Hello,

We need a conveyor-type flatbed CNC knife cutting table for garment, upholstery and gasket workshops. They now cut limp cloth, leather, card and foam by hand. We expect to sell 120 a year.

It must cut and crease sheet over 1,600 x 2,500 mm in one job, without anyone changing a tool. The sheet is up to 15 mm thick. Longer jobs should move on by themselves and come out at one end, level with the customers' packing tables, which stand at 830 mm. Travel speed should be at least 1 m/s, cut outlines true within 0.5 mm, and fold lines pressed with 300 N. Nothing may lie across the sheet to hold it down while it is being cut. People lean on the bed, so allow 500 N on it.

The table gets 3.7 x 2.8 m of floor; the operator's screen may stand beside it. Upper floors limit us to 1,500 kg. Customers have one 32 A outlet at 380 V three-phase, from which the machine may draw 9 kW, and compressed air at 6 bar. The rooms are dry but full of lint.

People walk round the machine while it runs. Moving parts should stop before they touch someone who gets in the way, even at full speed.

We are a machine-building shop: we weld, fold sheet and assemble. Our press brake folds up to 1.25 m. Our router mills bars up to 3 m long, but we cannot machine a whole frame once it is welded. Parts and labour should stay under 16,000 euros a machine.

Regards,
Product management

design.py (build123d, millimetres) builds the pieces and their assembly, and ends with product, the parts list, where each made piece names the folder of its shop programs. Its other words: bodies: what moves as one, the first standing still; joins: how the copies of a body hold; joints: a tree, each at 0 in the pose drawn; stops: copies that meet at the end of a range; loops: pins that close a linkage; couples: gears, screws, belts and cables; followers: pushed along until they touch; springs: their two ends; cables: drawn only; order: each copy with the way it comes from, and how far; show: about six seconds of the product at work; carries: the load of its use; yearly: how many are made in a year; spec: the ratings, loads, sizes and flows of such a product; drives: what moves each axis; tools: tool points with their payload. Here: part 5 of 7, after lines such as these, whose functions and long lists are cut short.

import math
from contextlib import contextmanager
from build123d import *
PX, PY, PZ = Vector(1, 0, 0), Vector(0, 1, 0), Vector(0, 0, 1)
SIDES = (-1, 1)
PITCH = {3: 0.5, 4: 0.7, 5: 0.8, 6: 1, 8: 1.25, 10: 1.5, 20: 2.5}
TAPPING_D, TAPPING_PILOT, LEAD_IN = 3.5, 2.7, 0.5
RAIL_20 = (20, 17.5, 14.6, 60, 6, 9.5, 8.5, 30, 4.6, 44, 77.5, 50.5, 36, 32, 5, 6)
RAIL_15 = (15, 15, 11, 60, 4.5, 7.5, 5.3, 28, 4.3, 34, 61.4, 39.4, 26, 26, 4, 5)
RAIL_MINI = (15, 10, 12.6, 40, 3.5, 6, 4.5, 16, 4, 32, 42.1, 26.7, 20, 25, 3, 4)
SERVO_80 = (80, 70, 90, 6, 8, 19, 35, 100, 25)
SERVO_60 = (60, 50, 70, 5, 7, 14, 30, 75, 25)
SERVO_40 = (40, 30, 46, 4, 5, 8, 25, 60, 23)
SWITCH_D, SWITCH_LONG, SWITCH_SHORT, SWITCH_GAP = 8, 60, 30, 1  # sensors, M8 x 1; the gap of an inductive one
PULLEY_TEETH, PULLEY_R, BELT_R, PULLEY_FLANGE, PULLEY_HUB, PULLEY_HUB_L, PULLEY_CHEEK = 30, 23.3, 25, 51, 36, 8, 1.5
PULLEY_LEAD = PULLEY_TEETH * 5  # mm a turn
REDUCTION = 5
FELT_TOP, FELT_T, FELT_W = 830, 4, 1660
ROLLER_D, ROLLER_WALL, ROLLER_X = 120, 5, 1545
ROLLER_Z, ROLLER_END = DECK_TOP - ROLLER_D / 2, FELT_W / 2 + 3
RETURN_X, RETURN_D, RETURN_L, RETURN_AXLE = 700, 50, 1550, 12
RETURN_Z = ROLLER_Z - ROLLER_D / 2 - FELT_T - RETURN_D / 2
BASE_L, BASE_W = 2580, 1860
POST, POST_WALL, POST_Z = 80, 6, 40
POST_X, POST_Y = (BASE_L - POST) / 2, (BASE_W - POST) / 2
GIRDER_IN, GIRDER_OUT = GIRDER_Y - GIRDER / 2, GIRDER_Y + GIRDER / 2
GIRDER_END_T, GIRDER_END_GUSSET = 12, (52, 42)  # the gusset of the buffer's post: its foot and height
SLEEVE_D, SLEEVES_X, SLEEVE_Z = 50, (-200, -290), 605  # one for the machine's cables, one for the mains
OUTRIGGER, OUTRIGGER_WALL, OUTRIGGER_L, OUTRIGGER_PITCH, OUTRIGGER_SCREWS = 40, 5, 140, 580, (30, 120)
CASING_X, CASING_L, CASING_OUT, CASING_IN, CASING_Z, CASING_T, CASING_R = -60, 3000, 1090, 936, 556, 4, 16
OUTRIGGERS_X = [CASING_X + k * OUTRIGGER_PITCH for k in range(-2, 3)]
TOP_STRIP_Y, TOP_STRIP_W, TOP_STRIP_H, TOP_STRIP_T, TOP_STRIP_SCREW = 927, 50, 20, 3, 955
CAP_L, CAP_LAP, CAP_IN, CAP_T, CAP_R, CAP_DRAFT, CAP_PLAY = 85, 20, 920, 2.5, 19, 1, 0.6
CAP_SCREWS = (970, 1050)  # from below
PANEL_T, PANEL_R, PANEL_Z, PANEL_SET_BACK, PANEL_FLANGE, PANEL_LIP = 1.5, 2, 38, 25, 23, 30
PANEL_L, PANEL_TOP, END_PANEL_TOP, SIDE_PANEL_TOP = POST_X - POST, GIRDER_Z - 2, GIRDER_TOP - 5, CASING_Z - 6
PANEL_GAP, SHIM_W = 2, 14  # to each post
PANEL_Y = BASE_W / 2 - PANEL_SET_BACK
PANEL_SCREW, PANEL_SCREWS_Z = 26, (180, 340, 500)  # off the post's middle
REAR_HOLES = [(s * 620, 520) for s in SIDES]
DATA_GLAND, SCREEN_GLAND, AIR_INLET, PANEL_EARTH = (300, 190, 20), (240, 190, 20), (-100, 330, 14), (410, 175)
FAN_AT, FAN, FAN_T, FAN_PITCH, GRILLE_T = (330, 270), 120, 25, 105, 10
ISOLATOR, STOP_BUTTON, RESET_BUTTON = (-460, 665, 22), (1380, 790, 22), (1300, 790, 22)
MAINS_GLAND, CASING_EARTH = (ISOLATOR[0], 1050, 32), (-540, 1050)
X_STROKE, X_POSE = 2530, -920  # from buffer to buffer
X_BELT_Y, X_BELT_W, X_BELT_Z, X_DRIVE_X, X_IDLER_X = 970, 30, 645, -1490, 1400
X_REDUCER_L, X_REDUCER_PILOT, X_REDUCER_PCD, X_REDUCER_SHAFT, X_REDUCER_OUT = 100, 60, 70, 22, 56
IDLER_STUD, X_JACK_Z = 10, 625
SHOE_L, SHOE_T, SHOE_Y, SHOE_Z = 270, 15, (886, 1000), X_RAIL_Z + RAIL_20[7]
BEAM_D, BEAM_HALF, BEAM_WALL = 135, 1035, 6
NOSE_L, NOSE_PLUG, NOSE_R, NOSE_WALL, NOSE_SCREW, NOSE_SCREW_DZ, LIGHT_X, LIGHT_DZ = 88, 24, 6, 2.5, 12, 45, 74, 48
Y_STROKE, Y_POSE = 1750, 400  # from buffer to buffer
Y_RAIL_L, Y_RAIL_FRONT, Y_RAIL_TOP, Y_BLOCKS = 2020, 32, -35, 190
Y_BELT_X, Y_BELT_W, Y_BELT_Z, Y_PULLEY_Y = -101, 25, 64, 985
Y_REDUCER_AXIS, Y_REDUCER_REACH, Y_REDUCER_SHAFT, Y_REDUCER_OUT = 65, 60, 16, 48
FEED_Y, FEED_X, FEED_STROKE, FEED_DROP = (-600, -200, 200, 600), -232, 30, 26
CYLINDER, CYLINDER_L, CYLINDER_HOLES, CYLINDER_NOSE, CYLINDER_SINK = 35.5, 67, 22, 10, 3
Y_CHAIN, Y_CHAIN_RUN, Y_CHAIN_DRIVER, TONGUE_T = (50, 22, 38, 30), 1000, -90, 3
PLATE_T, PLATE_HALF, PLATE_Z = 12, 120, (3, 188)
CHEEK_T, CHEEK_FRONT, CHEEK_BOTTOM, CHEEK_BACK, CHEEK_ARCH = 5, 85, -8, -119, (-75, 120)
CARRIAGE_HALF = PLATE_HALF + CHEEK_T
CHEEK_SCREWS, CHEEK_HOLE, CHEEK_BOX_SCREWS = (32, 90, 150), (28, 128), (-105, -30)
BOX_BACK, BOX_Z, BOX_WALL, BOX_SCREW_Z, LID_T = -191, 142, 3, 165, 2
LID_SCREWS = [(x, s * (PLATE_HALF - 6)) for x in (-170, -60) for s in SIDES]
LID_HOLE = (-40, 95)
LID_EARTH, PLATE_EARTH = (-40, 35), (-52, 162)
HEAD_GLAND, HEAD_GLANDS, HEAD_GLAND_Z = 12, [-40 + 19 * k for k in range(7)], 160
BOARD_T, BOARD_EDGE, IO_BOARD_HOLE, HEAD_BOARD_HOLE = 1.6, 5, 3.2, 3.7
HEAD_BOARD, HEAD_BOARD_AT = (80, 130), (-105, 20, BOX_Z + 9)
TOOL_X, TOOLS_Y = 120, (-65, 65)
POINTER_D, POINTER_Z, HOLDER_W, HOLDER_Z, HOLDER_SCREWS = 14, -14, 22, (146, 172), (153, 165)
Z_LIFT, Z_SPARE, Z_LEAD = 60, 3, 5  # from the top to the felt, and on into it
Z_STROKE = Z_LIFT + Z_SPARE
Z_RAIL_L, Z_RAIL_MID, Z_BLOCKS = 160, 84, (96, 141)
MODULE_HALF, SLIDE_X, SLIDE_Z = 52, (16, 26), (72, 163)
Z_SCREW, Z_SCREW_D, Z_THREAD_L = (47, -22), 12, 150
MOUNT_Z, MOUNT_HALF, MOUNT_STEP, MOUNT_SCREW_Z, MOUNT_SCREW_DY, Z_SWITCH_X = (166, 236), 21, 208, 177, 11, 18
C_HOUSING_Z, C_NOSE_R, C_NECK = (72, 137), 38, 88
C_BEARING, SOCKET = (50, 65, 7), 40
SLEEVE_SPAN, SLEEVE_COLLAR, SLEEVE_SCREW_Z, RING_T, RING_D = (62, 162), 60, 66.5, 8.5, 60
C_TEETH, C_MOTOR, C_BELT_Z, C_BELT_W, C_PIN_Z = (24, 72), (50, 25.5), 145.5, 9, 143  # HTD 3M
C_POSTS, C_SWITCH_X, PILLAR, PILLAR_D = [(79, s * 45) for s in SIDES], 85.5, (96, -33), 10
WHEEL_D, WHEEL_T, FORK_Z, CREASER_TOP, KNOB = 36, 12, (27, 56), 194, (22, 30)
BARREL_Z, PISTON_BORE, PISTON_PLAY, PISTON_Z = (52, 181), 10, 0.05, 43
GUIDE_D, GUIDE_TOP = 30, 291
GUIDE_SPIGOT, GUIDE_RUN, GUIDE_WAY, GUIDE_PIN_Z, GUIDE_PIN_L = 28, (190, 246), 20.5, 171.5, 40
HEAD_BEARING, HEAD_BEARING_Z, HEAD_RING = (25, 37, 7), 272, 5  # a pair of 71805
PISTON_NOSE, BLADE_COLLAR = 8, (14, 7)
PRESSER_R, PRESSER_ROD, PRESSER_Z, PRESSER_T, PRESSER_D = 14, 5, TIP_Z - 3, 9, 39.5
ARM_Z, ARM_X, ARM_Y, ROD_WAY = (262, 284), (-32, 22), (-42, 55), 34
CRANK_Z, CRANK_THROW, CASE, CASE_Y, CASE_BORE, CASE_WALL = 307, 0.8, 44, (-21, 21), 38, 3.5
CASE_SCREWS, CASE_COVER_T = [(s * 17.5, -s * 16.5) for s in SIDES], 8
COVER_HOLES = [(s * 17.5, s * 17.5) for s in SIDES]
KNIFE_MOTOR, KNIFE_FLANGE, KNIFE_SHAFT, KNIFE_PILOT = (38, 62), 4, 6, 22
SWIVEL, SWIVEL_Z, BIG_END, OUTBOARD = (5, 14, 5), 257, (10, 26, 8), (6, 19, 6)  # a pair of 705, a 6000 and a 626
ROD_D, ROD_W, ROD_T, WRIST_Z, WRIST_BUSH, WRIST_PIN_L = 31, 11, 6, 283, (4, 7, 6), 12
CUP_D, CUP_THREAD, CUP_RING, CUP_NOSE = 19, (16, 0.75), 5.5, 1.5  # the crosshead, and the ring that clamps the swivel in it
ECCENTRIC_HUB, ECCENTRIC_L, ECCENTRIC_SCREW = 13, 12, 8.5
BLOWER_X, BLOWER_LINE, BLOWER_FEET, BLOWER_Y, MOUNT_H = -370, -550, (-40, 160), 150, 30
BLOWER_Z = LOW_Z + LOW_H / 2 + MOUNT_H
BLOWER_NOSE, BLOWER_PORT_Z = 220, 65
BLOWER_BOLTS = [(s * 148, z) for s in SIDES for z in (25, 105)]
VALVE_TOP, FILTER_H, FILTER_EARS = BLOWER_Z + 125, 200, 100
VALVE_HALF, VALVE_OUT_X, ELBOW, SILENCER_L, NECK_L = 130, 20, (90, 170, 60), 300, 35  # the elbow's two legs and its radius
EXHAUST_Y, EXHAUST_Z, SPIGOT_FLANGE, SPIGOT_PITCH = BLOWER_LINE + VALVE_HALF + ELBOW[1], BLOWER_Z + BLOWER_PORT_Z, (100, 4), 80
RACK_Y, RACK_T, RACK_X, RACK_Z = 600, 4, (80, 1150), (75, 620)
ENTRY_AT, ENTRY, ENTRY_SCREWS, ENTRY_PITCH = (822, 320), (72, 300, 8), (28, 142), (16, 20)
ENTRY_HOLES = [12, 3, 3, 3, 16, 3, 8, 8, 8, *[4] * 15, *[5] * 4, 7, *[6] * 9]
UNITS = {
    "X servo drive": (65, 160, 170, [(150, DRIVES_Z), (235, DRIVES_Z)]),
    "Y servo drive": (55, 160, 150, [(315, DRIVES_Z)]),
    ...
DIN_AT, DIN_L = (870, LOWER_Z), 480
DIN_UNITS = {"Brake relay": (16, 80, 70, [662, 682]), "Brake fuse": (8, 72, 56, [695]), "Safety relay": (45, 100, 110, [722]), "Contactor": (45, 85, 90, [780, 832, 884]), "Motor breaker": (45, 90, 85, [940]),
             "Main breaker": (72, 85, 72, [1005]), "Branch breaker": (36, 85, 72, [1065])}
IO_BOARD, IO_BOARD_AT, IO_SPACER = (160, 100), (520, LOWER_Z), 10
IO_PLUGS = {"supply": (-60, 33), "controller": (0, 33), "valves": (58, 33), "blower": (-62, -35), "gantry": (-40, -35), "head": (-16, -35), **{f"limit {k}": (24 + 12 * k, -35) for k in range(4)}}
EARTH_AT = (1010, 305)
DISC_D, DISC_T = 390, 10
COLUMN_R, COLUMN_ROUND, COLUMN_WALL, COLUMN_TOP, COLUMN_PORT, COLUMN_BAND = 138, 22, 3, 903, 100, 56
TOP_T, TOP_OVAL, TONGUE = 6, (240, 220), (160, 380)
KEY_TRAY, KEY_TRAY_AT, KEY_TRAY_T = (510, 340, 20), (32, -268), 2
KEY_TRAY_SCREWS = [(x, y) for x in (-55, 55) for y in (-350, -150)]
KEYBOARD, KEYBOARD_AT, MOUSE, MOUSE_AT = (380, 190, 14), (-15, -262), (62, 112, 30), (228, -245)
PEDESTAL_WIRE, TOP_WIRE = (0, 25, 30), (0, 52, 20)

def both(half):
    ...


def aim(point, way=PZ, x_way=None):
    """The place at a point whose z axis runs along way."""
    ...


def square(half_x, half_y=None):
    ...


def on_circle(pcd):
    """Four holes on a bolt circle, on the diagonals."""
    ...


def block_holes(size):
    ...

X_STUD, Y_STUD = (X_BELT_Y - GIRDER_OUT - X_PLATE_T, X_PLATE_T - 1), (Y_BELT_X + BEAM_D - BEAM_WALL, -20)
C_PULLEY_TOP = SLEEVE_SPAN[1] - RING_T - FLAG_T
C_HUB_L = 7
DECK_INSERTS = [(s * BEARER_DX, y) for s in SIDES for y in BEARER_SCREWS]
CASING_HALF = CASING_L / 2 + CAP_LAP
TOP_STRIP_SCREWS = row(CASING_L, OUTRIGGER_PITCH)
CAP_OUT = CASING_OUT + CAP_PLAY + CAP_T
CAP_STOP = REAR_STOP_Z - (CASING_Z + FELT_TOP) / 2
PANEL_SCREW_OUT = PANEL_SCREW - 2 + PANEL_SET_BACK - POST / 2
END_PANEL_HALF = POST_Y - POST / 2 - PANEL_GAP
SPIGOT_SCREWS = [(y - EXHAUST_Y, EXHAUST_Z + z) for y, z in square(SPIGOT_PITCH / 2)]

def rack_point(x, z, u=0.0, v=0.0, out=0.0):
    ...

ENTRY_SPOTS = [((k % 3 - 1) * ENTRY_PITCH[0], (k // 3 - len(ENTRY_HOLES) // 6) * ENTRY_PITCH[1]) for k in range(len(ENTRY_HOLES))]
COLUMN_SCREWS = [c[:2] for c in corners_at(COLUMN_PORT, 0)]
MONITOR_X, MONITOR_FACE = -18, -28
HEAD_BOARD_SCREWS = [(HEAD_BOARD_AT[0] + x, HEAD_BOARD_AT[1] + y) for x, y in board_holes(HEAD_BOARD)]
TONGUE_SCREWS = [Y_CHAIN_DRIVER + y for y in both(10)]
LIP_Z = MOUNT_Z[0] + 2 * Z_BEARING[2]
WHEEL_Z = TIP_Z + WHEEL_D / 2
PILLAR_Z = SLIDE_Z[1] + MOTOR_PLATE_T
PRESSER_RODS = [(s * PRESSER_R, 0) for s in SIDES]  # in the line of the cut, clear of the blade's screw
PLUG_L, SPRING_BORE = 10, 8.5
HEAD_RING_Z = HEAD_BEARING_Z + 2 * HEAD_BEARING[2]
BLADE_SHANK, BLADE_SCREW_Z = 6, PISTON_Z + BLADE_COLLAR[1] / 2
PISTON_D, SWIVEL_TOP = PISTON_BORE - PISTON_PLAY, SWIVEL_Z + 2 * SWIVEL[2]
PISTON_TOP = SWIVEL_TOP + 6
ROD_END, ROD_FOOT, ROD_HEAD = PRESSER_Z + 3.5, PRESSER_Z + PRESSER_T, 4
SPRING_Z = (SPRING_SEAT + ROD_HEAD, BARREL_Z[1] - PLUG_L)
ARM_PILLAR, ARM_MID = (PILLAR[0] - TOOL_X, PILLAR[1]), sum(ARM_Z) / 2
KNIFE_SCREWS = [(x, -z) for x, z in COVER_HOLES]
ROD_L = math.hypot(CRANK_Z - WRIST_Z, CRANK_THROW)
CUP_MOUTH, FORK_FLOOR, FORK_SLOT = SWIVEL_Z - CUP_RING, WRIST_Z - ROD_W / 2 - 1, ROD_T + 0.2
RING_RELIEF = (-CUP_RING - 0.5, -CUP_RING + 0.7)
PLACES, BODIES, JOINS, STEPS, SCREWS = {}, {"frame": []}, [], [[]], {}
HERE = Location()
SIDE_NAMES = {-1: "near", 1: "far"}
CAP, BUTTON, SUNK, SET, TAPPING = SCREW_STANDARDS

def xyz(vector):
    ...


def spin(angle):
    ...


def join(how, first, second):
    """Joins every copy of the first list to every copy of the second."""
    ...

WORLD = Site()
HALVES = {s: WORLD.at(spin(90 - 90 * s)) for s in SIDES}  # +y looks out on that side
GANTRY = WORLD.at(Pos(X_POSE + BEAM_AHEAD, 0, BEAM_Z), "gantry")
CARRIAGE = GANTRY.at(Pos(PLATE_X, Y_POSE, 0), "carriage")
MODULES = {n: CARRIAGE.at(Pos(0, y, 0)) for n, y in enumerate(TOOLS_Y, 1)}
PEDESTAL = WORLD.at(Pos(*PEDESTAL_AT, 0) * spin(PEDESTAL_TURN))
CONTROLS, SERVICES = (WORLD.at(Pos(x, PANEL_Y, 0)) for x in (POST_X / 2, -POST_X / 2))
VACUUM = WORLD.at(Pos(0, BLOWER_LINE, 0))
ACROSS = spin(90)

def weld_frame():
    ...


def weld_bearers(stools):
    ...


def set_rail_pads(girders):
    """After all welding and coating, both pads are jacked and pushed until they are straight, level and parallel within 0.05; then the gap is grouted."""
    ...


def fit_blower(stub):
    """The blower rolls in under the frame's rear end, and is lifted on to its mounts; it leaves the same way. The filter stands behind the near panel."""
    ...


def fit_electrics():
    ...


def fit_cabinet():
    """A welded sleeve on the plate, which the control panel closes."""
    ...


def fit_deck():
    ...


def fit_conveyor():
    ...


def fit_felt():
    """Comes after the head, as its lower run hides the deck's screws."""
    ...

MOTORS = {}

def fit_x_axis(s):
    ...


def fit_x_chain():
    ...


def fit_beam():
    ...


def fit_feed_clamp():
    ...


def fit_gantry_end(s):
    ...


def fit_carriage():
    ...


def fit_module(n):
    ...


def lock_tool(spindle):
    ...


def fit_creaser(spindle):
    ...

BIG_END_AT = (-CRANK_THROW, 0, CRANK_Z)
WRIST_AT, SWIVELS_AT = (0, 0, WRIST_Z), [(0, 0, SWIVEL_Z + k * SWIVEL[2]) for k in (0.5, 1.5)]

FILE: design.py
def fit_knife(spindle):
    """The knife is one unit with its motor: it lifts out when two set screws are eased."""
    fixed, piston, crosshead, rod, presser = (spindle.at(body=body) for body in ("slide 2", "piston", "crosshead", "connecting rod", "presser"))
    leaning = rod.at(aim(WRIST_AT, -PY, PX) * spin(math.degrees(math.asin(CRANK_THROW / ROD_L))))
    big_end, motor, lid = (site.at(aim(point, -PY, PX)) for site, point in ((spindle.at(body="crank"), BIG_END_AT), (fixed, (0, CASE_Y[1], CRANK_Z)), (fixed, (0, CASE_Y[0], CRANK_Z))))
    with spindle.bench("knife tool", PZ * 160):
        barrel = spindle.put("Knife barrel", HERE)
        join("press", spindle.put("Piston bush", Pos(0, 0, BARREL_Z[0]), PZ * -20), barrel)
        presser.put("Presser rod", [Pos(x, y, 0) for x, y in PRESSER_RODS], PZ * 170)
        spindle.put("Presser spring", [Pos(x, y, SPRING_Z[0]) for x, y in PRESSER_RODS], PZ * 100)
        spindle.screws(SET, 10, PLUG_L, [(x, y, BARREL_Z[1]) for x, y in PRESSER_RODS], PZ)
        guide = spindle.put("Piston guide", HERE, PZ * 30)
        join("press", guide, barrel)
        with spindle.bench("arm and bearings", PZ * 35):
            fixed.put("Torque arm", HERE)
            for k in (0, 1):
                spindle.bearing("Head bearing", Pos(0, 0, HEAD_BEARING_Z + k * HEAD_BEARING[2]), spindle.body, fixed.body, PZ * 20)
        spindle.put("Head ring", Pos(0, 0, HEAD_RING_Z), PZ * 10)
        with spindle.bench("piston and rod", PZ * 260):
            piston.put("Piston", HERE)
            for k in (0, 1):
                piston.bearing("Swivel", Pos(0, 0, SWIVEL_Z + k * SWIVEL[2]), piston.body, crosshead.body, PZ * 20)
            piston.put("Lock nut M5", Pos(0, 0, SWIVEL_TOP), PZ * 10)
            fork = crosshead.put("Crosshead", HERE, PZ * 25)
            crosshead.put("Swivel ring", Pos(0, 0, SWIVEL_Z), PZ * -230)
            with spindle.bench("rod and bearings", PZ * 20):
                eye = leaning.put("Connecting rod", HERE)
                bush = leaning.put("Wrist bush", Pos(0, 0, -WRIST_BUSH[2] / 2), PZ * 10)
                inner, outer = big_end.bearing("Big end", Pos(0, 0, -BIG_END[2] / 2), "crank", rod.body, PZ * 20)
                join("press", bush + outer, eye)
            join("press", crosshead.put("Wrist pin", aim((0, -WRIST_PIN_L / 2, WRIST_Z), PY), PY * 20), fork)
        join("press", spindle.put("Guide pin", aim((0, -GUIDE_PIN_L / 2, GUIDE_PIN_Z), PY), PY * 50), barrel + guide)
        piston.put("Blade collar", Pos(0, 0, PISTON_Z), PZ * -35)
        presser.put("Presser foot", Pos(0, 0, PRESSER_Z), PZ * -10)
        piston.put("Blade", HERE, PZ * -50)
        piston.screws(SET, 3, 5, [(0, BLADE_COLLAR[0] / 2, BLADE_SCREW_Z)], PY)
        fixed.put("Crank case", Pos(0, 0, CRANK_Z), PZ * 45)
        for x, y in CASE_SCREWS:
            fixed.screws(CAP, 4, 20, [(x, y, ARM_Z[0] + 8)], -PZ, reach=10, then=[Vector(x, y) * 3])
        MOTORS["crank"] = motor.step(motor.stand("Knife motor") + motor.stand("Knife rotor", body="crank"), PZ * -50)
        motor.screws(CAP, 3, 10, [(x, y, -KNIFE_FLANGE) for x, y in KNIFE_SCREWS], -PZ)
        join("press", big_end.put("Eccentric", HERE, PZ * 35), inner)
        big_end.screws(SET, 3, 5, [(CRANK_THROW - KNIFE_SHAFT / 2 + 0.5 - 5, 0, ECCENTRIC_SCREW)], -PX, reach=15)
        motor.at(body="crank").put("Crank spacer", Pos(0, 0, CASE_Y[1] + ECCENTRIC_L), PZ * 20)
        with lid.bench("crank cover", PZ * 15):
            cover = lid.put("Crank cover", HERE)
            inner, outer = lid.bearing("Outboard", Pos(0, 0, -2), "crank", fixed.body, PZ * -10)
        join("press", outer, cover)
        join("press", inner, MOTORS["crank"][1:])  # a push fit, which comes off with the cover
        lid.screws(CAP, 3, 10, [(x, y, CASE_COVER_T - 3.5) for x, y in COVER_HOLES], PZ)
    lock_tool(spindle)
    fixed.screws(SET, 4, 6, [(ARM_PILLAR[0], ARM_PILLAR[1] - PILLAR_D / 2 - 6, ARM_MID)], -PY)


def close_carriage():
    c = CARRIAGE
    c.put("Pointer holder", HERE, PX * 150)
    c.screws(CAP, 4, 20, [(-PLATE_T, 0, z) for z in HOLDER_SCREWS], -PX)
    c.put("Pointer", Pos(TOOL_X, 0, 0), PZ * 200)
    c.screws(SET, 4, 6, [(TOOL_X + POINTER_D / 2 + 6, 0, sum(HOLDER_Z) / 2)], PX)
    for s in SIDES:
        c.put("Carriage cheek", Pos(0, s * (PLATE_HALF + CHEEK_T / 2), 0), PY * (s * 30))
        c.screws(BUTTON, 4, 10, [(-PLATE_T / 2, s * CARRIAGE_HALF, z) for z in CHEEK_SCREWS], PY * s)
    c.put("Earth stud", aim((-PLATE_T, *PLATE_EARTH), -PX), PX * -20)
    with c.bench("cable box", PZ * 0.5, PX * -200):
        c.put("Cable box", HERE)
        c.put("Head gland", [aim((BOX_BACK, y, HEAD_GLAND_Z), -PX) for y in HEAD_GLANDS], PX * -20)
        c.put("Head gland nut", [aim((BOX_BACK + BOX_WALL, y, HEAD_GLAND_Z), PX, PZ) for y in HEAD_GLANDS], PX * 15)
        c.put("Head board", Pos(HEAD_BOARD_AT), PZ * 50)
        c.screws(TAPPING, TAPPING_D, 9.5, [(x, y, HEAD_BOARD_AT[2] + BOARD_T) for x, y in HEAD_BOARD_SCREWS], PZ)
    for s in SIDES:
        c.screws(TAPPING, TAPPING_D, 13, [(x, s * CARRIAGE_HALF, BOX_SCREW_Z) for x in CHEEK_BOX_SCREWS], PY * s)
    c.put("Chain tongue", Pos(BOX_BACK, Y_CHAIN_DRIVER, 0), PZ * 120)
    c.screws(TAPPING, TAPPING_D, 13, [(BOX_BACK - TONGUE_T, y, BOX_SCREW_Z) for y in TONGUE_SCREWS], -PX)
    with c.bench("carriage lid", PX * -5, PZ * 220):
        c.put("Carriage lid", Pos(0, 0, PLATE_Z[1]))
        c.earth((*LID_EARTH, PLATE_Z[1]), -PZ, LID_T)
    c.screws(TAPPING, TAPPING_D, 13, [(x, y, PLATE_Z[1] + LID_T) for x, y in LID_SCREWS], PZ)
    c.put("Lid grommet", Pos(*LID_HOLE, PLATE_Z[1]), PZ * 10)


# ---------------------------------------------------------------- covers and pedestal
def fit_casing(s):
    half, x = HALVES[s], s * CASING_X
    if s < 0:
        half.put("Side casing", Pos(x, CASING_IN, CASING_Z), PY * 200)
    else:
        with half.bench("control casing", PY * 200):
            half.put("Control casing", Pos(x, CASING_IN, CASING_Z))
            half.through("Mains gland", "Mains gland nut", (*MAINS_GLAND[:2], CASING_Z), -PZ, CASING_T, PX)
            half.earth((*CASING_EARTH, CASING_Z + CASING_T), PZ, CASING_T)
            for (u, z, _), head, back in ((ISOLATOR, "Isolator knob", "Isolator"), (STOP_BUTTON, "Stop button", "Stop contacts"), (RESET_BUTTON, "Reset button", "Reset contacts")):
                half.through(head, back, (u, CASING_OUT, z), PY, CASING_T, -PX)
    half.screws(BUTTON, 5, 10, [(s * u, GIRDER_OUT + y, CASING_Z) for u in OUTRIGGERS_X for y in OUTRIGGER_SCREWS], -PZ)
    half.put("Top strip", Pos(x, TOP_STRIP_Y, FELT_TOP), PZ * 25, PX * 3100)
    half.screws(SUNK, 4, 8, [(x + u, TOP_STRIP_SCREW, FELT_TOP) for u in TOP_STRIP_SCREWS], PZ)
    under = CASING_Z - CAP_PLAY - CAP_T + 0.1
    front, rear = (half.at(aim((x + end * CASING_L / 2, (CAP_IN + CAP_OUT) / 2, (CASING_Z + FELT_TOP) / 2), PX * end, PY * end)) for end in (s, -s))
    front.put("Beam cap", HERE, PZ * 100)
    with rear.bench(f"{SIDE_NAMES[s]} rear cap", PZ * 100):
        rear.put("Rear cap", HERE)
        rear.through("Stop button", "Stop contacts", (0, CAP_STOP, CAP_L), PZ, CAP_T)
    half.screws(BUTTON, 4, 8, [(x + u, y, under) for u in both(CASING_HALF - CAP_LAP / 2) for y in CAP_SCREWS], -PZ)


def fit_panels(exhaust):
    front, rear, along = WORLD, WORLD.at(spin(180)), POST_X + PANEL_SCREW - 2
    front.put("Front panel", Pos(BASE_L / 2, 0, 0), PX * 60)
    with rear.bench("rear panel", PX * 60):
        rear.put("Rear panel", Pos(BASE_L / 2, 0, 0))
        rear.put("Panel grommet", [aim((BASE_L / 2 - PANEL_T, y, z), PX) for y, z in REAR_HOLES], PX * 10)
        join("press", exhaust, rear.put("Exhaust spigot", aim((BASE_L / 2 - PANEL_T, -EXHAUST_Y, EXHAUST_Z), -PX, PY), PX * -20))
        rear.screws(BUTTON, 5, 6, [(BASE_L / 2, y, z) for y, z in SPIGOT_SCREWS], PX)
    for site in (front, rear):
        site.put("Panel shim", [Pos(along, y, 0) * ACROSS for y in both(END_PANEL_HALF + PANEL_GAP / 2)], PX * 30)
        for s in SIDES:
            site.screws(BUTTON, 5, 10, [(along, s * (END_PANEL_HALF - PANEL_T), z) for z in PANEL_SCREWS_Z], PY * -s)
    with CONTROLS.bench("control panel", PY * 150):
        CONTROLS.put("Control panel", HERE)
        CONTROLS.earth((PANEL_EARTH[0], -PANEL_T, PANEL_EARTH[1]), -PY, PANEL_T)
        CONTROLS.put("Fan", aim((FAN_AT[0], -PANEL_T, FAN_AT[1]), PY, PX), PY * -30)
        CONTROLS.put("Fan filter", aim((FAN_AT[0], 0, FAN_AT[1]), PY, PX), PY * 30)
        CONTROLS.screws(BUTTON, 4, 20, [(FAN_AT[0] + x, GRILLE_T, FAN_AT[1] + z) for x, z in square(FAN_PITCH / 2)], PY)
    with SERVICES.bench("service panel", PY * 150):
        SERVICES.put("Service panel", HERE)
        SERVICES.through("Air inlet", "Air regulator", (AIR_INLET[0], -PANEL_T, AIR_INLET[1]), -PY, PANEL_T, PX)
        for x, z, _ in (DATA_GLAND, SCREEN_GLAND):
            SERVICES.through("Data gland", "Data gland nut", (x, 0, z), PY, PANEL_T)
    HALVES[-1].put("Side panel", [Pos(u, PANEL_Y, 0) for u in both(POST_X / 2)], PY * 100)
    for half in HALVES.values():
        for v in SIDES:
            half.put("Panel shim", [Pos(u + v * (PANEL_L - PANEL_GAP) / 2, PANEL_Y + PANEL_SCREW_OUT, 0) for u in both(POST_X / 2)], PY * 30)
            half.screws(BUTTON, 5, 10, [(u + v * (PANEL_L / 2 - PANEL_GAP - PANEL_T), PANEL_Y + PANEL_SCREW_OUT, z) for u in both(POST_X / 2) for z in PANEL_SCREWS_Z], PX * -v)


def fit_pedestal():
    p, top = PEDESTAL, COLUMN_TOP + TOP_T
    with p.bench("pedestal", PY * 500):
        p.put("Pedestal column", Pos(0, 0, DISC_T))
        p.put("Column grommet", aim((0, COLUMN_R / 2 - 1.5 * COLUMN_WALL, DISC_T + PEDESTAL_WIRE[1]), PY), PY * 12)
        p.put("Pedestal disc", HERE, PZ * -20)
        p.screws(SUNK, 6, 25, [(x, y, 0) for x, y in COLUMN_SCREWS], -PZ)
        plate = p.put("Pedestal top", Pos(0, 0, COLUMN_TOP), PZ * 20)
        p.screws(SUNK, 6, 20, [(x, y, top) for x, y in COLUMN_SCREWS], PZ)
        p.put("Top grommet", Pos(*TOP_WIRE[:2], COLUMN_TOP), PZ * 12)
        tray = p.put("Keyboard tray", Pos(*KEY_TRAY_AT, top), PZ * 30)
        p.screws(BUTTON, 4, 8, [(x, y, top + KEY_TRAY_T) for x, y in KEY_TRAY_SCREWS], PZ)
    join("rests", p.put("Keyboard", Pos(*KEYBOARD_AT, top + KEY_TRAY_T), PZ * 40) + p.put("Mouse", Pos(*MOUSE_AT, top + KEY_TRAY_T), PZ * 40), tray)
    monitor = p.stand("Monitor", Pos(MONITOR_X, 0, top))
    p.step(monitor + p.stand("Monitor screen", Pos(MONITOR_X, 0, top)), PZ * 60)
    join("rests", monitor, plate)


def build():
    stub, stools, girders = weld_frame()
    weld_bearers(stools)
    set_rail_pads(girders)
    exhaust = fit_blower(stub)
    fit_electrics()
    fit_cabinet()
    fit_deck()
    fit_conveyor()
    for s in SIDES:
        fit_x_axis(s)
    fit_x_chain()
    fit_beam()
    fit_feed_clamp()
    for s in SIDES:
        fit_gantry_end(s)
    fit_carriage()
    spindles = [fit_module(n) for n in MODULES]
    fit_creaser(spindles[0])
    fit_knife(spindles[1])
    close_carriage()
    fit_felt()
    fit_panels(exhaust)
    for s in SIDES:
        fit_casing(s)
    fit_pedestal()


build()


# ================================================================ what is made, and what is bought
STEEL, SHEET, ZINC_SHEET, FREE_STEEL, C45 = "mild steel S235", "steel DC01", "galvanised steel DX51D", "free-cutting steel 11SMnPb30", "steel C45"
ALU, ALU_HARD, ALU_SHEET, ALU_PROFILE, BRASS = "aluminium 6061-T6", "aluminium 7075-T6", "aluminium 5052-H32", "aluminium 6063-T6", "brass C360"
WHITE, RED, BLACK, SLATE, PALE, FELT_GREY = "#f0f0ec paint", "#d8262c paint", "black paint", "#76838f paint", "#c9ced4 paint", "#7d8794 felt"
BRIGHT, BLACKED, ZINC = "aluminium", "blackened steel", "zinc steel"
WELDED = ["Corner post", "Front post", "Middle post", "Foot plate", "Girder", "Cable sleeve", "Girder front end", "Girder rear end", "Cross tube", "Cross duct", "Duct stub", "Side rail", "Cross rail", "Blower bearer",
          "Lower rack bearer", "Upper rack bearer", "Deck bearer", "Stool", "Roller lug", "Outrigger", "Casing rib", "Chain trough", "Return seat"]
MADE = [
    (STEEL, WHITE, WELDED[:4]),
    (STEEL, "dark grey paint", WELDED[4:]),
    (STEEL, BLACKED, ["X drive plate", "X idler plate", "Bearing retainer", "Chain driver", "Idler slider", "Axle collar"]),
    (STEEL, "steel", ["Roller tube", "Roller hub", "Rail pad"]),
    (C45, "steel", ["Roller axle"]),
    (STEEL, ZINC, ["Roller bracket"]),
    (STEEL, PALE, ["Pedestal disc"]),
    (SHEET, WHITE, ["Side panel", "Control panel", "Service panel", "Front panel", "Rear panel", "X motor guard", "X pulley guard", "Y motor guard", "End housing"]),
    (SHEET, PALE, ["Cabinet shelf", "Cabinet end", "Entry wall"]),
    (SHEET, SLATE, ["Keyboard tray"]),
    (ZINC_SHEET, ZINC, ["Electrical plate", "Zero flag", "Panel shim"]),
    (C45, BLACKED, ["Eccentric", "Blade collar", "Head ring"]),
    ("alloy steel 42CrMo4", BLACKED, ["Crease wheel"]),
    (FREE_STEEL, "nickel", ["Tool sleeve", "Lock ring", "Tool pin", "Pillar", "Presser rod", "Screw spacer", "Crank spacer", "Bearing spacer"]),
    (ALU_PROFILE, WHITE, ["Side casing", "Control casing", "Beam cover"]),
    (ALU_PROFILE, BRIGHT, ["Gantry beam", "Saddle", "Top strip", "Felt strip", "Chain tray", "Feed bar"]),
    (ALU_PROFILE, SLATE, ["Pedestal column"]),
    (ALU, BRIGHT, ["Gantry shoe", "Gantry foot", "X belt block", "Y belt block", "Belt clamp", "Feed arm", "Carriage plate", "Pointer holder", "Z mount", "Z slide", "C housing", "C motor plate", "Plate post",
                   "Crease holder", "Knife barrel", "Presser foot", "Crank case", "Crank cover"]),
    (ALU, RED, ["End plate"]),
    (ALU, BLACK, ["Torque arm", "Tool knob"]),
    (ALU_HARD, BRIGHT, ["Piston", "Connecting rod", "Crosshead", "Swivel ring"]),
    (ALU_SHEET, BRIGHT, ["Deck under skin", "Deck top skin", "Carriage cheek", "Chain tongue"]),
    (ALU_SHEET, WHITE, ["Arm plate", "Carriage lid"]),
    (ALU_SHEET, SLATE, ["Pedestal top"]),
    (BRASS, "brass", ["Piston guide"]),
    ("spring steel", "steel", ["Presser spring"]),
    ("ABS", "#d8262c plastic", ["Beam cap", "Rear cap", "Housing cap", "Tool cover"]),
    ("ABS V0", "black plastic", ["Cable box"]),
    ("rubber NR", "black rubber", ["Feed pad"]),
    ("foam", "black rubber", ["Gate seal"]),
    ("FR4", "green plastic", ["Output board", "Head board"]),
]


def threads(is_male, d, points, way, depth, pitch=None):
    return [{"male": is_male, "d": d, "pitch": pitch or PITCH[d], "from": xyz(p), "to": xyz(Vector(p) + way * depth)} for p in points]


def male(d, low, high, pitch=None):
    return threads(True, d, [(0, 0, low)], PZ, high - low, pitch)


def female(d, low, high, pitch=None):
    return threads(False, d, [(0, 0, low)], PZ, high - low, pitch)


def sockets(d, points, way, depth, pitch=None):
    return threads(False, d, points, way, depth, pitch)


def block_threads(size):
    return sockets(size[14], [(x, y, size[7]) for x, y in block_holes(size)], -PZ, size[15])


MADE_THREADS = {
    "Tool sleeve": male(C_BEARING[0], C_PULLEY_TOP - 2, SLEEVE_SPAN[1], 1.5),
    "Lock ring": female(C_BEARING[0], 0, RING_T, 1.5),
    "Crosshead": female(CUP_THREAD[0], CUP_MOUTH, SWIVEL_Z - CUP_NOSE, CUP_THREAD[1]),
    "Swivel ring": male(CUP_THREAD[0], RING_RELIEF[1], -CUP_NOSE, CUP_THREAD[1]),
    "Tool knob": male(8, -12, 0),
    "Crease holder": female(8, CREASER_TOP - 14, CREASER_TOP),
    "Piston guide": male(HEAD_BEARING[0], HEAD_RING_Z - 1, GUIDE_TOP, 1),
    "Head ring": female(HEAD_BEARING[0], 0, HEAD_RING, 1),
    "Presser rod": male(4, ROD_END, ROD_FOOT - 1.1),
    "Presser foot": sockets(4, [(x, y, 0) for x, y in PRESSER_RODS], PZ, PRESSER_T),
    "Piston": male(SWIVEL[0], SWIVEL_TOP, PISTON_TOP),
}
METAL, LIGHT, RUBBER, PLASTIC, GREY = ("steel", "steel"), ("aluminium", "aluminium"), ("rubber", "black rubber"), ("PA6", "black plastic"), ("ABS", "grey plastic")
MOTOR, CAST, BRONZE = ("aluminium", BLACK), ("aluminium", "grey paint"), ("bronze", "bronze")
# What is sold as one: its name, then each part's piece, material and finish, grams, and threads
BOUGHT = {
    "ISO4035 M20": [("Foot nut",)],
    "ISO4035 M10x1": [("Ball screw lock nut",)],
    "ISO4032 M5": [("Lock nut M5",)],
    "ISO4032 M4": [("Chain nut",)],
    "ISO4035 M6": [("Earth nut",)],
    "ISO4035 M8x1": [("Switch nut",)],
    "ISO7089 M8": [("Idler washer",)],
    "ISO2338 6x16": [("Beam dowel",)],
    "hardened dowel pin 8 m6 x 36, steel, ISO 8734": [("Z stop", METAL, 14)],
    "hardened dowel pin 6 h6 x 36, steel": [("Wheel pin", METAL, 8)],
    "shim ring 6 x 12 x 0.5, DIN 988": [("Wheel shim", METAL, 0.3)],
    "ISO2338 3x6": [("Drive pin",)],
    "ISO2338 3x40": [("Guide pin",)],
    "hardened dowel pin 4 m6 x 12, steel, ISO 8734": [("Wrist pin", METAL, 1.2)],
    "oil-filled sintered bronze bush 10 x 14 x 16": [("Piston bush", BRONZE, 8)],
    "oil-filled sintered bronze bush 4 x 7 x 6": [("Wrist bush", BRONZE, 1)],
    "BEARING 6000 ZZ": [("Big end inner",), ("Big end outer",)],
    "BEARING 626 ZZ": [("Outboard inner",), ("Outboard outer",)],
    "BEARING 696 2RS": [("Wheel bearing inner",), ("Wheel bearing outer",)],
    "self-aligning ball bearing 1206, 30 x 62 x 16": [("Roller bearing inner", METAL, 60), ("Roller bearing outer", METAL, 140)],
    "angular contact ball bearing 7000, 10 x 26 x 8": [("Z bearing inner", METAL, 6), ("Z bearing outer", METAL, 13)],
    "ball bearing 6810-2RS, 50 x 65 x 7": [("C bearing inner", METAL, 20), ("C bearing outer", METAL, 32)],
    "angular contact ball bearing 705, 5 x 14 x 5, greased, matched for a preloaded pair": [("Swivel inner", METAL, 1.2), ("Swivel outer", METAL, 2.4)],
    "angular contact ball bearing 71805, 25 x 37 x 7, greased, matched for a preloaded pair": [("Head bearing inner", METAL, 8), ("Head bearing outer", METAL, 13)],
    "profile rail 20, 2820 long, with two sealed blocks": [("X rail", METAL, 6230), ("X block", METAL, 300, block_threads(RAIL_20))],
    "profile rail 15, 2020 long, with two sealed blocks": [("Y rail", METAL, 2930), ("Y block", METAL, 180, block_threads(RAIL_15))],
    "miniature profile rail 15, 160 long, with two blocks": [("Z rail", METAL, 170), ("Z block", METAL, 59, block_threads(RAIL_MINI))],

    "AC servo motor 750 W 220 V 2.4 N m 3000 rpm with 17-bit encoder": [("X motor stator", MOTOR, 1800), ("X motor rotor", METAL, 800), ("X encoder", PLASTIC, 200)],
    "AC servo motor 400 W 220 V 1.27 N m 3000 rpm with 17-bit encoder": [("Y motor stator", MOTOR, 850), ("Y motor rotor", METAL, 350), ("Y encoder", PLASTIC, 110)],
    "AC servo motor 100 W 220 V 0.32 N m 3000 rpm with 24 V brake and 17-bit encoder": [("Z motor stator", MOTOR, 330), ("Z motor rotor", METAL, 120), ("Z brake", MOTOR, 200), ("Z encoder", PLASTIC, 50)],
    "AC servo motor 100 W 220 V 0.32 N m 3000 rpm with 17-bit encoder": [("C motor stator", MOTOR, 330), ("C motor rotor", METAL, 120), ("C encoder", PLASTIC, 50)],
    "brushless motor 24 V 110 W 18000 rpm, square flange": [("Knife motor", LIGHT, 220), ("Knife rotor", METAL, 70)],
    "planetary reducer 80, 5:1, with input clamp, shaft 22 x 56 for 3000 N across": [
        ("X reducer case", LIGHT, 1400, sockets(6, [(x, y, 0) for x, y in on_circle(X_REDUCER_PCD)], -PZ, 12) + sockets(6, [(x, y, -X_REDUCER_L) for x, y in on_circle(SERVO_80[2])], PZ, 15)),
        ("X reducer output", METAL, 500), ("X reducer input", METAL, 200)],
    "right-angle planetary reducer 60, 5:1, with input clamp, shaft 16 x 48 for 1400 N across": [
        ("Y reducer case", LIGHT, 1100, sockets(5, [(Y_REDUCER_REACH, y, z - Y_REDUCER_AXIS) for y, z in on_circle(SERVO_60[2])], -PX, 12)), ("Y reducer output", METAL, 300), ("Y reducer input", METAL, 150)],
    "ball screw 12 x 5 with flanged nut": [("Ball screw", METAL, 150, male(10, LIP_Z + 2, MOUNT_Z[0] + 28, 1)), ("Ball nut", METAL, 130)],
    "bellows coupling 20 x 25, clamp hubs, bores 8": [("Coupling", LIGHT, 16)],
    "timing pulley HTD 5M, 30 teeth, for a 30 belt, bore 22": [("X pulley", LIGHT, 140, sockets(5, [(0, X_REDUCER_SHAFT / 2, PULLEY_HUB_L / 2)], PY, 7))],
    "timing pulley HTD 5M, 30 teeth, for a 25 belt, bore 16": [("Y pulley", LIGHT, 140, sockets(5, [(0, Y_REDUCER_SHAFT / 2, PULLEY_HUB_L / 2)], PY, 10))],
    "timing pulley HTD 3M, 24 teeth, bore 8": [("C motor pulley", LIGHT, 16, sockets(3, [(SERVO_40[5] / 2, 0, C_PULLEY_TOP + C_HUB_L / 2)], PX, 4.5))],
    "timing pulley HTD 3M, 72 teeth, bore 50 with keyway": [("C pulley", LIGHT, 60)],
    "idler pulley on ball bearings for a 30 belt, stud M10": [("X idler stud", METAL, 130, male(IDLER_STUD, -sum(X_STUD), -X_STUD[0])), ("X idler", LIGHT, 150)],
    "idler pulley on ball bearings for a 25 belt, tapped M10": [("Y idler stud", METAL, 100, female(IDLER_STUD, -Y_STUD[0], -sum(Y_STUD))), ("Y idler", LIGHT, 130)],
    "timing belt HTD 5M x 30, steel cord, 5930 long": [("X belt", RUBBER, 830)],
    "timing belt HTD 5M x 25, steel cord, 4090 long": [("Y belt", RUBBER, 480)],
    "timing belt HTD 300-3M-9": [("C belt", RUBBER, 7)],
    "conveyor felt 4 x 1660, air-permeable, spliced endless": [("Felt", ("felt", FELT_GREY), 25000)],
    "idler roller 50 x 1550 on ball bearings": [("Return axle", METAL, 1450), ("Return roller", ("steel", ZINC), 3000)],
    "aluminium honeycomb core 23, vented, with four potted inserts M6": [("Deck core", LIGHT, 1500, sockets(6, [(x, y, 0) for x, y in DECK_INSERTS], PZ, 15))],
    "air-operated gate valve DN40, spring return, with flange seal": [("Zone gate", CAST, 1100)],
    "side-channel blower 380 V 4 kW": [("Blower", CAST, 45000, sockets(8, [(BLOWER_NOSE, y, z) for y, z in BLOWER_BOLTS], -PX, 12))],
    "rubber mount 40 x 30, M8": [("Blower mount", RUBBER, 80, male(8, -10, 0) + female(8, MOUNT_H - 10, MOUNT_H))],
    "air-operated reversing valve for a side-channel blower": [("Reversing valve", CAST, 11000, sockets(8, [(0, y, VALVE_TOP - BLOWER_Z) for y in both(FILTER_EARS)], -PZ, 16)
                                                                + sockets(33, [(-100, 60, VALVE_TOP - BLOWER_Z)], -PZ, 20, 2) + sockets(60, [(VALVE_OUT_X, VALVE_HALF, BLOWER_PORT_Z)], -PY, 25, 2))],
    "vacuum relief valve 25 kPa": [("Relief valve", LIGHT, 400, male(33, -16, 0, 2))],
    "long pipe bend DN50, male and female": [("Exhaust elbow", ("steel", ZINC), 1500, male(60, -20, 0, 2) + sockets(60, [(ELBOW[0], 0, ELBOW[1])], -PX, 25, 2))],
    "blower silencer DN50, with a hose neck 75": [("Silencer", ("steel", BLACK), 2500, male(60, -20, 0, 2))],
    "hot-air hose 75, for 150 C, 910 long": [("Exhaust hose", RUBBER, 900)],
    "flanged hose spigot 75, tapped M5": [("Exhaust spigot", LIGHT, 150, sockets(5, [(x, y, 0) for x, y in square(SPIGOT_PITCH / 2)], PZ, SPIGOT_FLANGE[1]))],
    "epoxy chocking resin, poured": [("Pad grout", ("epoxy", "grey plastic"), 310)],
    "in-line vacuum filter DN65": [("Air filter", ("steel", BLACK), 3500)],
    "rubber suction hose 75, 90 long": [("Main hose", RUBBER, 150)],
    "worm-drive hose clamp 70 to 90": [("Hose clamp", METAL, 35)],
    "levelling foot M20, 70 across": [("Levelling foot", ("steel", ZINC), 350, male(20, 8, 70))],
    "polyurethane buffer 30 x 25, 90 Shore A, stud M6": [("X buffer", RUBBER, 30, male(6, -GIRDER_END_T, 0))],
    "polyurethane buffer 30 x 35, 90 Shore A, stud M6": [("Y buffer", RUBBER, 25, male(6, -12, 0))],
    "diffuse photoelectric sensor M8 x 30, 24 V, range set up to 50 mm": [("Limit switch", METAL, 12, male(SWITCH_D, 0, SWITCH_SHORT, 1))],
    "inductive sensor M8 x 60, 24 V, 2 mm on any metal": [("Z switch", METAL, 25, male(SWITCH_D, 0, SWITCH_LONG, 1))],
    "inductive sensor M8 x 30, 24 V, 1.5 mm on steel": [("Zero switch", METAL, 12, male(SWITCH_D, 0, SWITCH_SHORT, 1))],
    "single-beam safety light barrier M8 x 30, type 2, with test input, 24 V, sender or receiver": [("Light beam", METAL, 12, male(SWITCH_D, 0, SWITCH_SHORT, 1))],
    "laser pointer 24 V 1 mW in a 14 tube": [("Pointer", LIGHT, 70)],
    "sensor junction box, 8 ports M8, each on cores of its own": [("Sensor hub", PLASTIC, 70)],
    "energy chain 35 x 52, radius 60, with a shelf": [("X chain", PLASTIC, 1400)],
    "energy chain 22 x 50, radius 38": [("Y chain", PLASTIC, 600)],
    "compact air cylinder 20 x 30": [("Feed cylinder", LIGHT, 140), ("Feed piston", METAL, 50, female(6, -CYLINDER_NOSE, 2))],
    "plain linear bush 16 x 28 x 70, square flange, polymer liner": [("Feed bush", LIGHT, 85)],
    "hardened and ground linear shaft 16 h6 x 100, 60 HRC, one end tapped M6": [("Feed post", METAL, 155, female(6, 0, 14))],
    "carbide oscillating blade, 6 shank": [("Blade", METAL, 5)],
    "knurled press-in insert M4 with flange": [("Cap insert", ("brass", "brass"), 1.5, female(4, 0.6 - NOSE_WALL, 3.5))],
    "rubber grommet for a 32 hole": [("Panel grommet", RUBBER, 4)],
    "rubber grommet for a 30 hole": [("Column grommet", RUBBER, 4)],
    "rubber grommet for a 20 hole": [("Top grommet", RUBBER, 2)],
    "rubber grommet for a 16 hole": [("Arm grommet", RUBBER, 2)],
    "rubber grommet for a 12 hole": [("Lid grommet", RUBBER, 1)],
    "AC servo drive 220 V 750 W": [("X servo drive", GREY, 1500)],
    "AC servo drive 220 V 400 W": [("Y servo drive", GREY, 1100)],
    "AC servo drive 220 V 100 W": [("Head servo drive", GREY, 800)],
    "brushless motor driver 24 V 10 A": [("Knife driver", GREY, 300)],
    "motion controller, 8 axes, Ethernet, 24 V": [("Motion controller", GREY, 900)],
    "power supply 230 V to 24 V 14.6 A 350 W": [("Power supply", LIGHT, 760)],
    "mains filter 250 V 20 A": [("Mains filter", LIGHT, 1400)],
    "valve island, 10 solenoid valves 24 V 1 W": [("Valve island", LIGHT, 1100)],
    "dump valve 3/2, 24 V 2 W, vents when off": [("Dump valve", LIGHT, 200)],
    "earth stud M6 with ring lug, toothed lock washer and nuts": [("Earth stud", ("brass", "brass"), 15, male(6, -8, 0))],
    "DIN rail 35 x 7.5, 480 long": [("DIN rail", ("steel", ZINC), 160)],
    "safety controller 24 V for stop buttons and tested light barriers, with instant and delayed outputs and DIN rail clip": [("Safety relay", ("PA6", "yellow plastic"), 350)],
    "interface relay 6 A, coil 24 V, with DIN rail clip": [("Brake relay", GREY, 60)],
    "fuse terminal with a 5 x 20 fuse of 2 A, with DIN rail clip": [("Brake fuse", GREY, 20)],
    "contactor 3 x 25 A, coil 24 V, with DIN rail clip": [("Contactor", GREY, 500)],
    "motor circuit breaker 6 to 10 A, with DIN rail clip": [("Motor breaker", GREY, 350)],
    "circuit breaker 4 x 32 A, with DIN rail clip": [("Main breaker", GREY, 480)],
    "circuit breaker 2 x 16 A, with DIN rail clip": [("Branch breaker", GREY, 240)],
    "hexagon standoff M3 x 10, male and female": [("Board spacer", ("brass", "brass"), 2, male(3, -5, 0) + female(3, IO_SPACER - 7, IO_SPACER))],
    "lockable handle for a main switch": [("Isolator knob", ("PA6", "red plastic"), 60, male(ISOLATOR[2], -14, 0, 1.5))],
    "main switch 4 x 40 A 380 V in a closed housing, with an earth terminal": [("Isolator", GREY, 220, female(ISOLATOR[2], -14, 0, 1.5))],
    "emergency stop button 22, latching": [("Stop button", ("PA6", "red plastic"), 40, male(STOP_BUTTON[2], -14, 0, 1.5))],
    "closed contact block for an emergency stop, 2 NC": [("Stop contacts", GREY, 40, female(STOP_BUTTON[2], -14, 0, 1.5))],
    "push button 22, blue": [("Reset button", ("PA6", "blue plastic"), 25, male(RESET_BUTTON[2], -14, 0, 1.5))],
    "closed contact block for a push button, 1 NO": [("Reset contacts", GREY, 30, female(RESET_BUTTON[2], -14, 0, 1.5))],
    "cable gland M32": [("Mains gland", PLASTIC, 35, male(MAINS_GLAND[2], -14, 0, 1.5))],
    "gland lock nut M32": [("Mains gland nut", PLASTIC, 5, female(MAINS_GLAND[2], 0, 7, 1.5))],
    "cable gland M20": [("Data gland", PLASTIC, 12, male(DATA_GLAND[2], -14, 0, 1.5))],
    "gland lock nut M20": [("Data gland nut", PLASTIC, 2, female(DATA_GLAND[2], 0, 6, 1.5))],
    "cable gland M12": [("Head gland", PLASTIC, 4, male(HEAD_GLAND, -14, 0, 1.5))],
    "gland lock nut M12": [("Head gland nut", PLASTIC, 1, female(HEAD_GLAND, 0, 5, 1.5))],
    "cable entry plate with membrane grommets, IP65, tapped M4": [("Entry plate", PLASTIC, 190, sockets(4, [(0, u, v) for u, v in square(*ENTRY_SCREWS)], -PX, ENTRY[2]))],
    "self-adhesive foam strip 10 x 4.8, 2900 long": [("Door seal", ("foam", "black rubber"), 25)],
    "filter grille with mat for a 120 fan": [("Fan filter", PLASTIC, 60)],
    "push-in bulkhead fitting 8": [("Air inlet", ("brass", "nickel"), 25, male(AIR_INLET[2], -14, 0, 1.5))],
    "air filter regulator 6 bar": [("Air regulator", LIGHT, 220, female(AIR_INLET[2], -14, 0, 1.5))],
    "fan 120 x 25, 24 V 4 W": [("Fan", PLASTIC, 160, sockets(4, [(x, y, 0) for x, y in square(FAN_PITCH / 2)], -PZ, 12))],
    "all-in-one computer 230 V 90 W": [("Monitor", LIGHT, 5200), ("Monitor screen", ("glass", "black plastic"), 400)],
    "wireless keyboard": [("Keyboard", ("ABS", "white plastic"), 600)],
    "USB mouse": [("Mouse", ("ABS", "white plastic"), 90)],
}


def list_pieces():
    pieces = {name: {"folder": name.lower().replace(" ", "_"), "material": material, "finish": finish} for material, finish, names in MADE for name in names}
    for name, listed in MADE_THREADS.items():
        pieces[name]["threads"] = listed
    for sold, parts in BOUGHT.items():
        for name, *rest in parts:
            pieces[name] = {"bought": sold}
            if rest:
                pieces[name].update(material=rest[0][0], finish=rest[0][1], grams=rest[1], **dict(zip(["threads"], rest[2:])))
    return pieces | {name: {"bought": screw[3]} for name, screw in SCREWS.items()}


# ================================================================ how it moves
def joint(name, kind, on, moves, site, at, axis, span=None, **more):
    return {"name": name, "type": kind, "on": on, "moves": moves, "at": site.point(at), "axis": site.way(axis), **({"range": list(span)} if span else {}), **more}


def shaft(body, on, site, at, axis):
    return joint(body, "hinge", on, body, site, at, axis)


X_RANGE, Y_RANGE = [x - X_POSE for x in both(X_STROKE / 2)], [y - Y_POSE for y in both(Y_STROKE / 2)]
PRESSER_LIFT = BARREL_Z[0] - ROD_FOOT
KNIFE = MODULES[2].at(Pos(TOOL_X, 0, 0))
JOINTS = [
    joint("x", "slide", "frame", "gantry", WORLD, (X_POSE, 0, SHOE_Z), PX, X_RANGE),
    joint("y", "slide", "gantry", "carriage", GANTRY, (0, Y_POSE, Y_RAIL_FRONT), PY, Y_RANGE),
    joint("feed clamp", "slide", "gantry", "feed bar", GANTRY, (FEED_X, 0, 0), PZ, (-FEED_DROP, 0)),  # the pads meet the felt with stroke in hand
    shaft("y pulley", "gantry", GANTRY, (Y_BELT_X, Y_PULLEY_Y, Y_BELT_Z), -PX),
    shaft("y idler", "gantry", GANTRY, (Y_BELT_X, -Y_PULLEY_Y, Y_BELT_Z), -PX),
    shaft("y rotor", "gantry", GANTRY, (-BEAM_D - Y_REDUCER_AXIS, Y_PULLEY_Y - Y_REDUCER_REACH, Y_BELT_Z), PY),
    shaft("front roller", "frame", WORLD, (ROLLER_X, 0, ROLLER_Z), PY),
    shaft("rear roller", "frame", WORLD, (-ROLLER_X, 0, ROLLER_Z), PY),
    *[shaft(f"return roller {n}", "frame", WORLD, (x, 0, RETURN_Z), PY) for n, x in enumerate(both(RETURN_X), 1)],
]
COUPLES = [
    {"follows": "y pulley", "drive": "y", "ratio": 360 / PULLEY_LEAD, "between": ["Y pulley-1", "Belt clamp-3"], "belt": "Y belt-1"},
    {"follows": "y idler", "drive": "y pulley", "between": ["Y idler-1", "Y pulley-1"], "belt": "Y belt-1"},
    {"follows": "y rotor", "drive": "y pulley", "ratio": REDUCTION, "between": ["Y reducer input-1", "Y reducer output-1"], "unit": True},
    {"follows": "rear roller", "drive": "front roller", "between": ["Roller tube-2", "Roller tube-1"], "belt": "Felt-1"},
]
DRIVES = [
    *[{"joint": "x", "by": MOTORS[f"{side} x"], "rated": 475, "peak": 1425, "speed": 1200} for side in SIDE_NAMES.values()],
    {"joint": "y", "by": MOTORS["y"], "rated": 250, "peak": 750, "speed": 1200},
    {"joint": "crank", "by": MOTORS["crank"], "rated": 0.058, "peak": 0.17, "speed": 18000 * 6},
    *[{"joint": "feed clamp", "by": [f"Feed cylinder-{n}", f"Feed piston-{n}"], "rated": 170, "peak": 188, "speed": 100} for n, _ in enumerate(FEED_Y, 1)],
]
STOPS = [
    *[{"joint": "x", "at": at, "between": ["Gantry shoe-1", f"X buffer-{n}"]} for n, at in enumerate(X_RANGE, 1)],
    *[{"joint": "y", "at": at, "between": ["Saddle-1", f"Y buffer-{n}"]} for n, at in enumerate(Y_RANGE, 1)],
    {"joint": "presser", "at": PRESSER_LIFT, "between": ["Presser foot-1", "Knife barrel-1"]},
]
for n, s in enumerate(SIDES, 1):
    side = SIDE_NAMES[s]
    JOINTS += [shaft(f"{side} x {name}", "frame", WORLD, (x, s * X_BELT_Y, X_BELT_Z), PY) for name, x in (("pulley", X_DRIVE_X), ("rotor", X_DRIVE_X), ("idler", X_IDLER_X))]
    COUPLES += [
        {"follows": f"{side} x pulley", "drive": "x", "ratio": 360 / PULLEY_LEAD, "between": [f"X pulley-{n}", f"Belt clamp-{n}"], "belt": f"X belt-{n}"},
        {"follows": f"{side} x idler", "drive": f"{side} x pulley", "between": [f"X idler-{n}", f"X pulley-{n}"], "belt": f"X belt-{n}"},
        {"follows": f"{side} x rotor", "drive": f"{side} x pulley", "ratio": REDUCTION, "between": [f"X reducer input-{n}", f"X reducer output-{n}"], "unit": True},
    ]
for n, module in MODULES.items():
    JOINTS += [
        joint(f"z{n}", "slide", "carriage", f"slide {n}", module, (SLIDE_X[0], 0, sum(Z_BLOCKS) / 2), PZ, (-Z_STROKE, 0)),
        joint(f"c{n}", "hinge", f"slide {n}", f"spindle {n}", module, (TOOL_X, 0, C_HOUSING_Z[0]), PZ, both(180)),
        shaft(f"z screw {n}", "carriage", module, (*Z_SCREW, MOUNT_Z[0]), PZ),
        shaft(f"c rotor {n}", f"slide {n}", module, (*C_MOTOR, PILLAR_Z), PZ),
    ]
    COUPLES += [
        {"follows": f"z screw {n}", "drive": f"z{n}", "ratio": -360 / Z_LEAD, "between": [f"Ball screw-{n}", f"Ball nut-{n}"], "unit": True},
        {"follows": f"c rotor {n}", "drive": f"c{n}", "between": [f"C motor pulley-{n}", f"C pulley-{n}"], "belt": f"C belt-{n}"},
    ]
    DRIVES += [
        {"joint": f"z{n}", "by": MOTORS[f"z{n}"], "rated": 360, "peak": 1080, "speed": 200, "brake": True},
        {"joint": f"c{n}", "by": MOTORS[f"c{n}"], "rated": 0.9, "peak": 2.7, "speed": 3600},
    ]
    STOPS += [{"joint": f"z{n}", "at": at, "between": [f"Z slide-{n}", f"Z stop-{2 * n - 1 + k}"]} for k, at in enumerate((-Z_STROKE, 0))]
JOINTS += [
    shaft("crease wheel", "spindle 1", MODULES[1], (TOOL_X, 0, WHEEL_Z), PY),
    shaft("crank", "slide 2", KNIFE, (0, 0, CRANK_Z), PY),
    joint("connecting rod", "hinge", "crank", "connecting rod", KNIFE, BIG_END_AT, PY),
    joint("crosshead", "hinge", "connecting rod", "crosshead", KNIFE, WRIST_AT, PY),
    joint("piston", "slide", "spindle 2", "piston", KNIFE, (0, 0, GUIDE_PIN_Z), PZ, both(CRANK_THROW + 0.1)),
    joint("presser", "slide", "spindle 2", "presser", KNIFE, (0, 0, BARREL_Z[0]), PZ, (0, PRESSER_LIFT)),
]


# ================================================================ cables and air tubes
CABLES = []
POWER, SIGNAL, EARTH, AIR = "black rubber", "grey plastic", "green plastic", "blue plastic"
LEAD, TUBE = 3, 4


def via(site, *points):
    return [(site.body, Vector(site.point(p))) for p in points]


def cable(d, finish, way, radius=None):
    """A run through the corners of way, each rounded."""
    spots = [point for _, point in way]
    legs = [b - a for a, b in zip(spots, spots[1:])]
    wants = [0, *[(radius or 4 * d) * math.tan(math.radians(a.get_angle(b)) / 2) for a, b in zip(legs, legs[1:])], 0]
    shares = [min(1, 0.98 * leg.length / (a + b + 1e-9)) for leg, a, b in zip(legs, wants, wants[1:])]
    through = []
    for k, (body, point) in enumerate(way):
        reach = wants[k] * min(shares[max(k - 1, 0):k + 1])
        ends = [(legs[k - 1].normalized(), -reach)] * (k > 0 and (reach > 0.01 or k == len(legs))) + [(legs[min(k, len(legs) - 1)].normalized(), reach)] * (k < len(legs))
        through += [[body, xyz(point + heading * off), xyz(heading)] for heading, off in ends]
    CABLES.append({"d": d, "finish": finish, "through": through})


def lanes(diameters, middle, gap=0.4):
    """The middles of cables that lie side by side."""
    start = middle - (sum(diameters) + gap * (len(diameters) - 1)) / 2
    return [start + sum(diameters[:k]) + k * gap + d / 2 for k, d in enumerate(diameters)]


WIRING_Y = RACK_Y + 225  # the plane in which the cabinet's wires run


def plug(name, row_of, copy=0, off=0, lane=0):
    """From a unit's upper (1), middle or lower (-1) plug out to the wiring plane."""
    _, high, deep, spots = UNITS[name]
    start = rack_point(*spots[copy], off, 0.3 * high * row_of, deep + 10)
    return via(WORLD, start, (start.X, WIRING_Y + lane, start.Z))


def terminal(name, end, copy=0, off=0, lane=0):
    """From the upper (1) or lower (-1) terminals of a unit on the DIN rail."""
    _, high, deep, spots = DIN_UNITS[name]
    start = rack_point(spots[copy], DIN_AT[1], off, end * (high / 2 - 8), 0.7 * deep)
    return via(WORLD, start, (start.X, WIRING_Y + lane, start.Z))


def board_plug(name, lane=0):
    start = rack_point(*IO_BOARD_AT, *IO_PLUGS[name], IO_SPACER + BOARD_T)
    return via(WORLD, start, (start.X, WIRING_Y - 60 + lane, start.Z))


FREE_ENTRIES = list(zip(ENTRY_HOLES, ENTRY_SPOTS))


def leave_cabinet(d, start):
    """On from start through the next free hole of that size in the entry plate, and past the middle post."""
    _, (u, v) = FREE_ENTRIES.pop([size for size, _ in FREE_ENTRIES].index(d))
    return start + via(WORLD, *[(x, ENTRY_AT[0] + u, ENTRY_AT[1] + v) for x in (RACK_X[0] + 50, -POST)])


def through_sleeve(k, y):
    """The kth cable through the far girder, low in the sleeve so that it passes under the X belt, and on to y."""
    x, z = SLEEVES_X[0] + 15 - 7.5 * (k % 5), SLEEVE_Z - 11 + 7 * (k // 5)
    return via(WORLD, (x, GIRDER_IN - 70, z - 80), (x, GIRDER_IN - 70, z), (x, y, z))


def link(d, finish, start, end):
    cable(d, finish, start + end[::-1])


def wire_mains():
    (x, y, _), z, half, sleeve = MAINS_GLAND, ISOLATOR[1], 28, SLEEVES_X[1]
    cable(16, POWER, via(WORLD, (x - 700, y + 100, 8), (x - 100, y + 30, 8), (x, y, 200), (x, y, z - half)))
    breaker = terminal("Main breaker", 1, lane=25)
    link(16, POWER, leave_cabinet(16, breaker), via(WORLD, (x + half, y, z), (sleeve, y, SLEEVE_Z), (sleeve, GIRDER_IN - 110, SLEEVE_Z), (sleeve, GIRDER_IN - 110, 260)))
    link(6, EARTH, breaker[1:], via(WORLD, rack_point(*EARTH_AT, out=20), rack_point(*EARTH_AT, out=200)))
    cable(4, EARTH, via(WORLD, (x - half, y, z), (*CASING_EARTH, z), (*CASING_EARTH, CASING_Z + CASING_T + 20)))
    link(4, EARTH, plug("Mains filter", -1, off=12, lane=-40), via(WORLD, rack_point(*EARTH_AT, v=4, out=14), rack_point(*EARTH_AT, v=18, out=14), rack_point(*EARTH_AT, v=18, out=150)))
    lug = via(CONTROLS, (PANEL_EARTH[0], -PANEL_T - 20, PANEL_EARTH[1]), (PANEL_EARTH[0], -60, PANEL_EARTH[1]), (PANEL_EARTH[0] + 70, -80, EARTH_AT[1]))
    link(4, EARTH, lug, via(WORLD, rack_point(*EARTH_AT, u=-4, out=14), rack_point(*EARTH_AT, u=-95, out=14)))
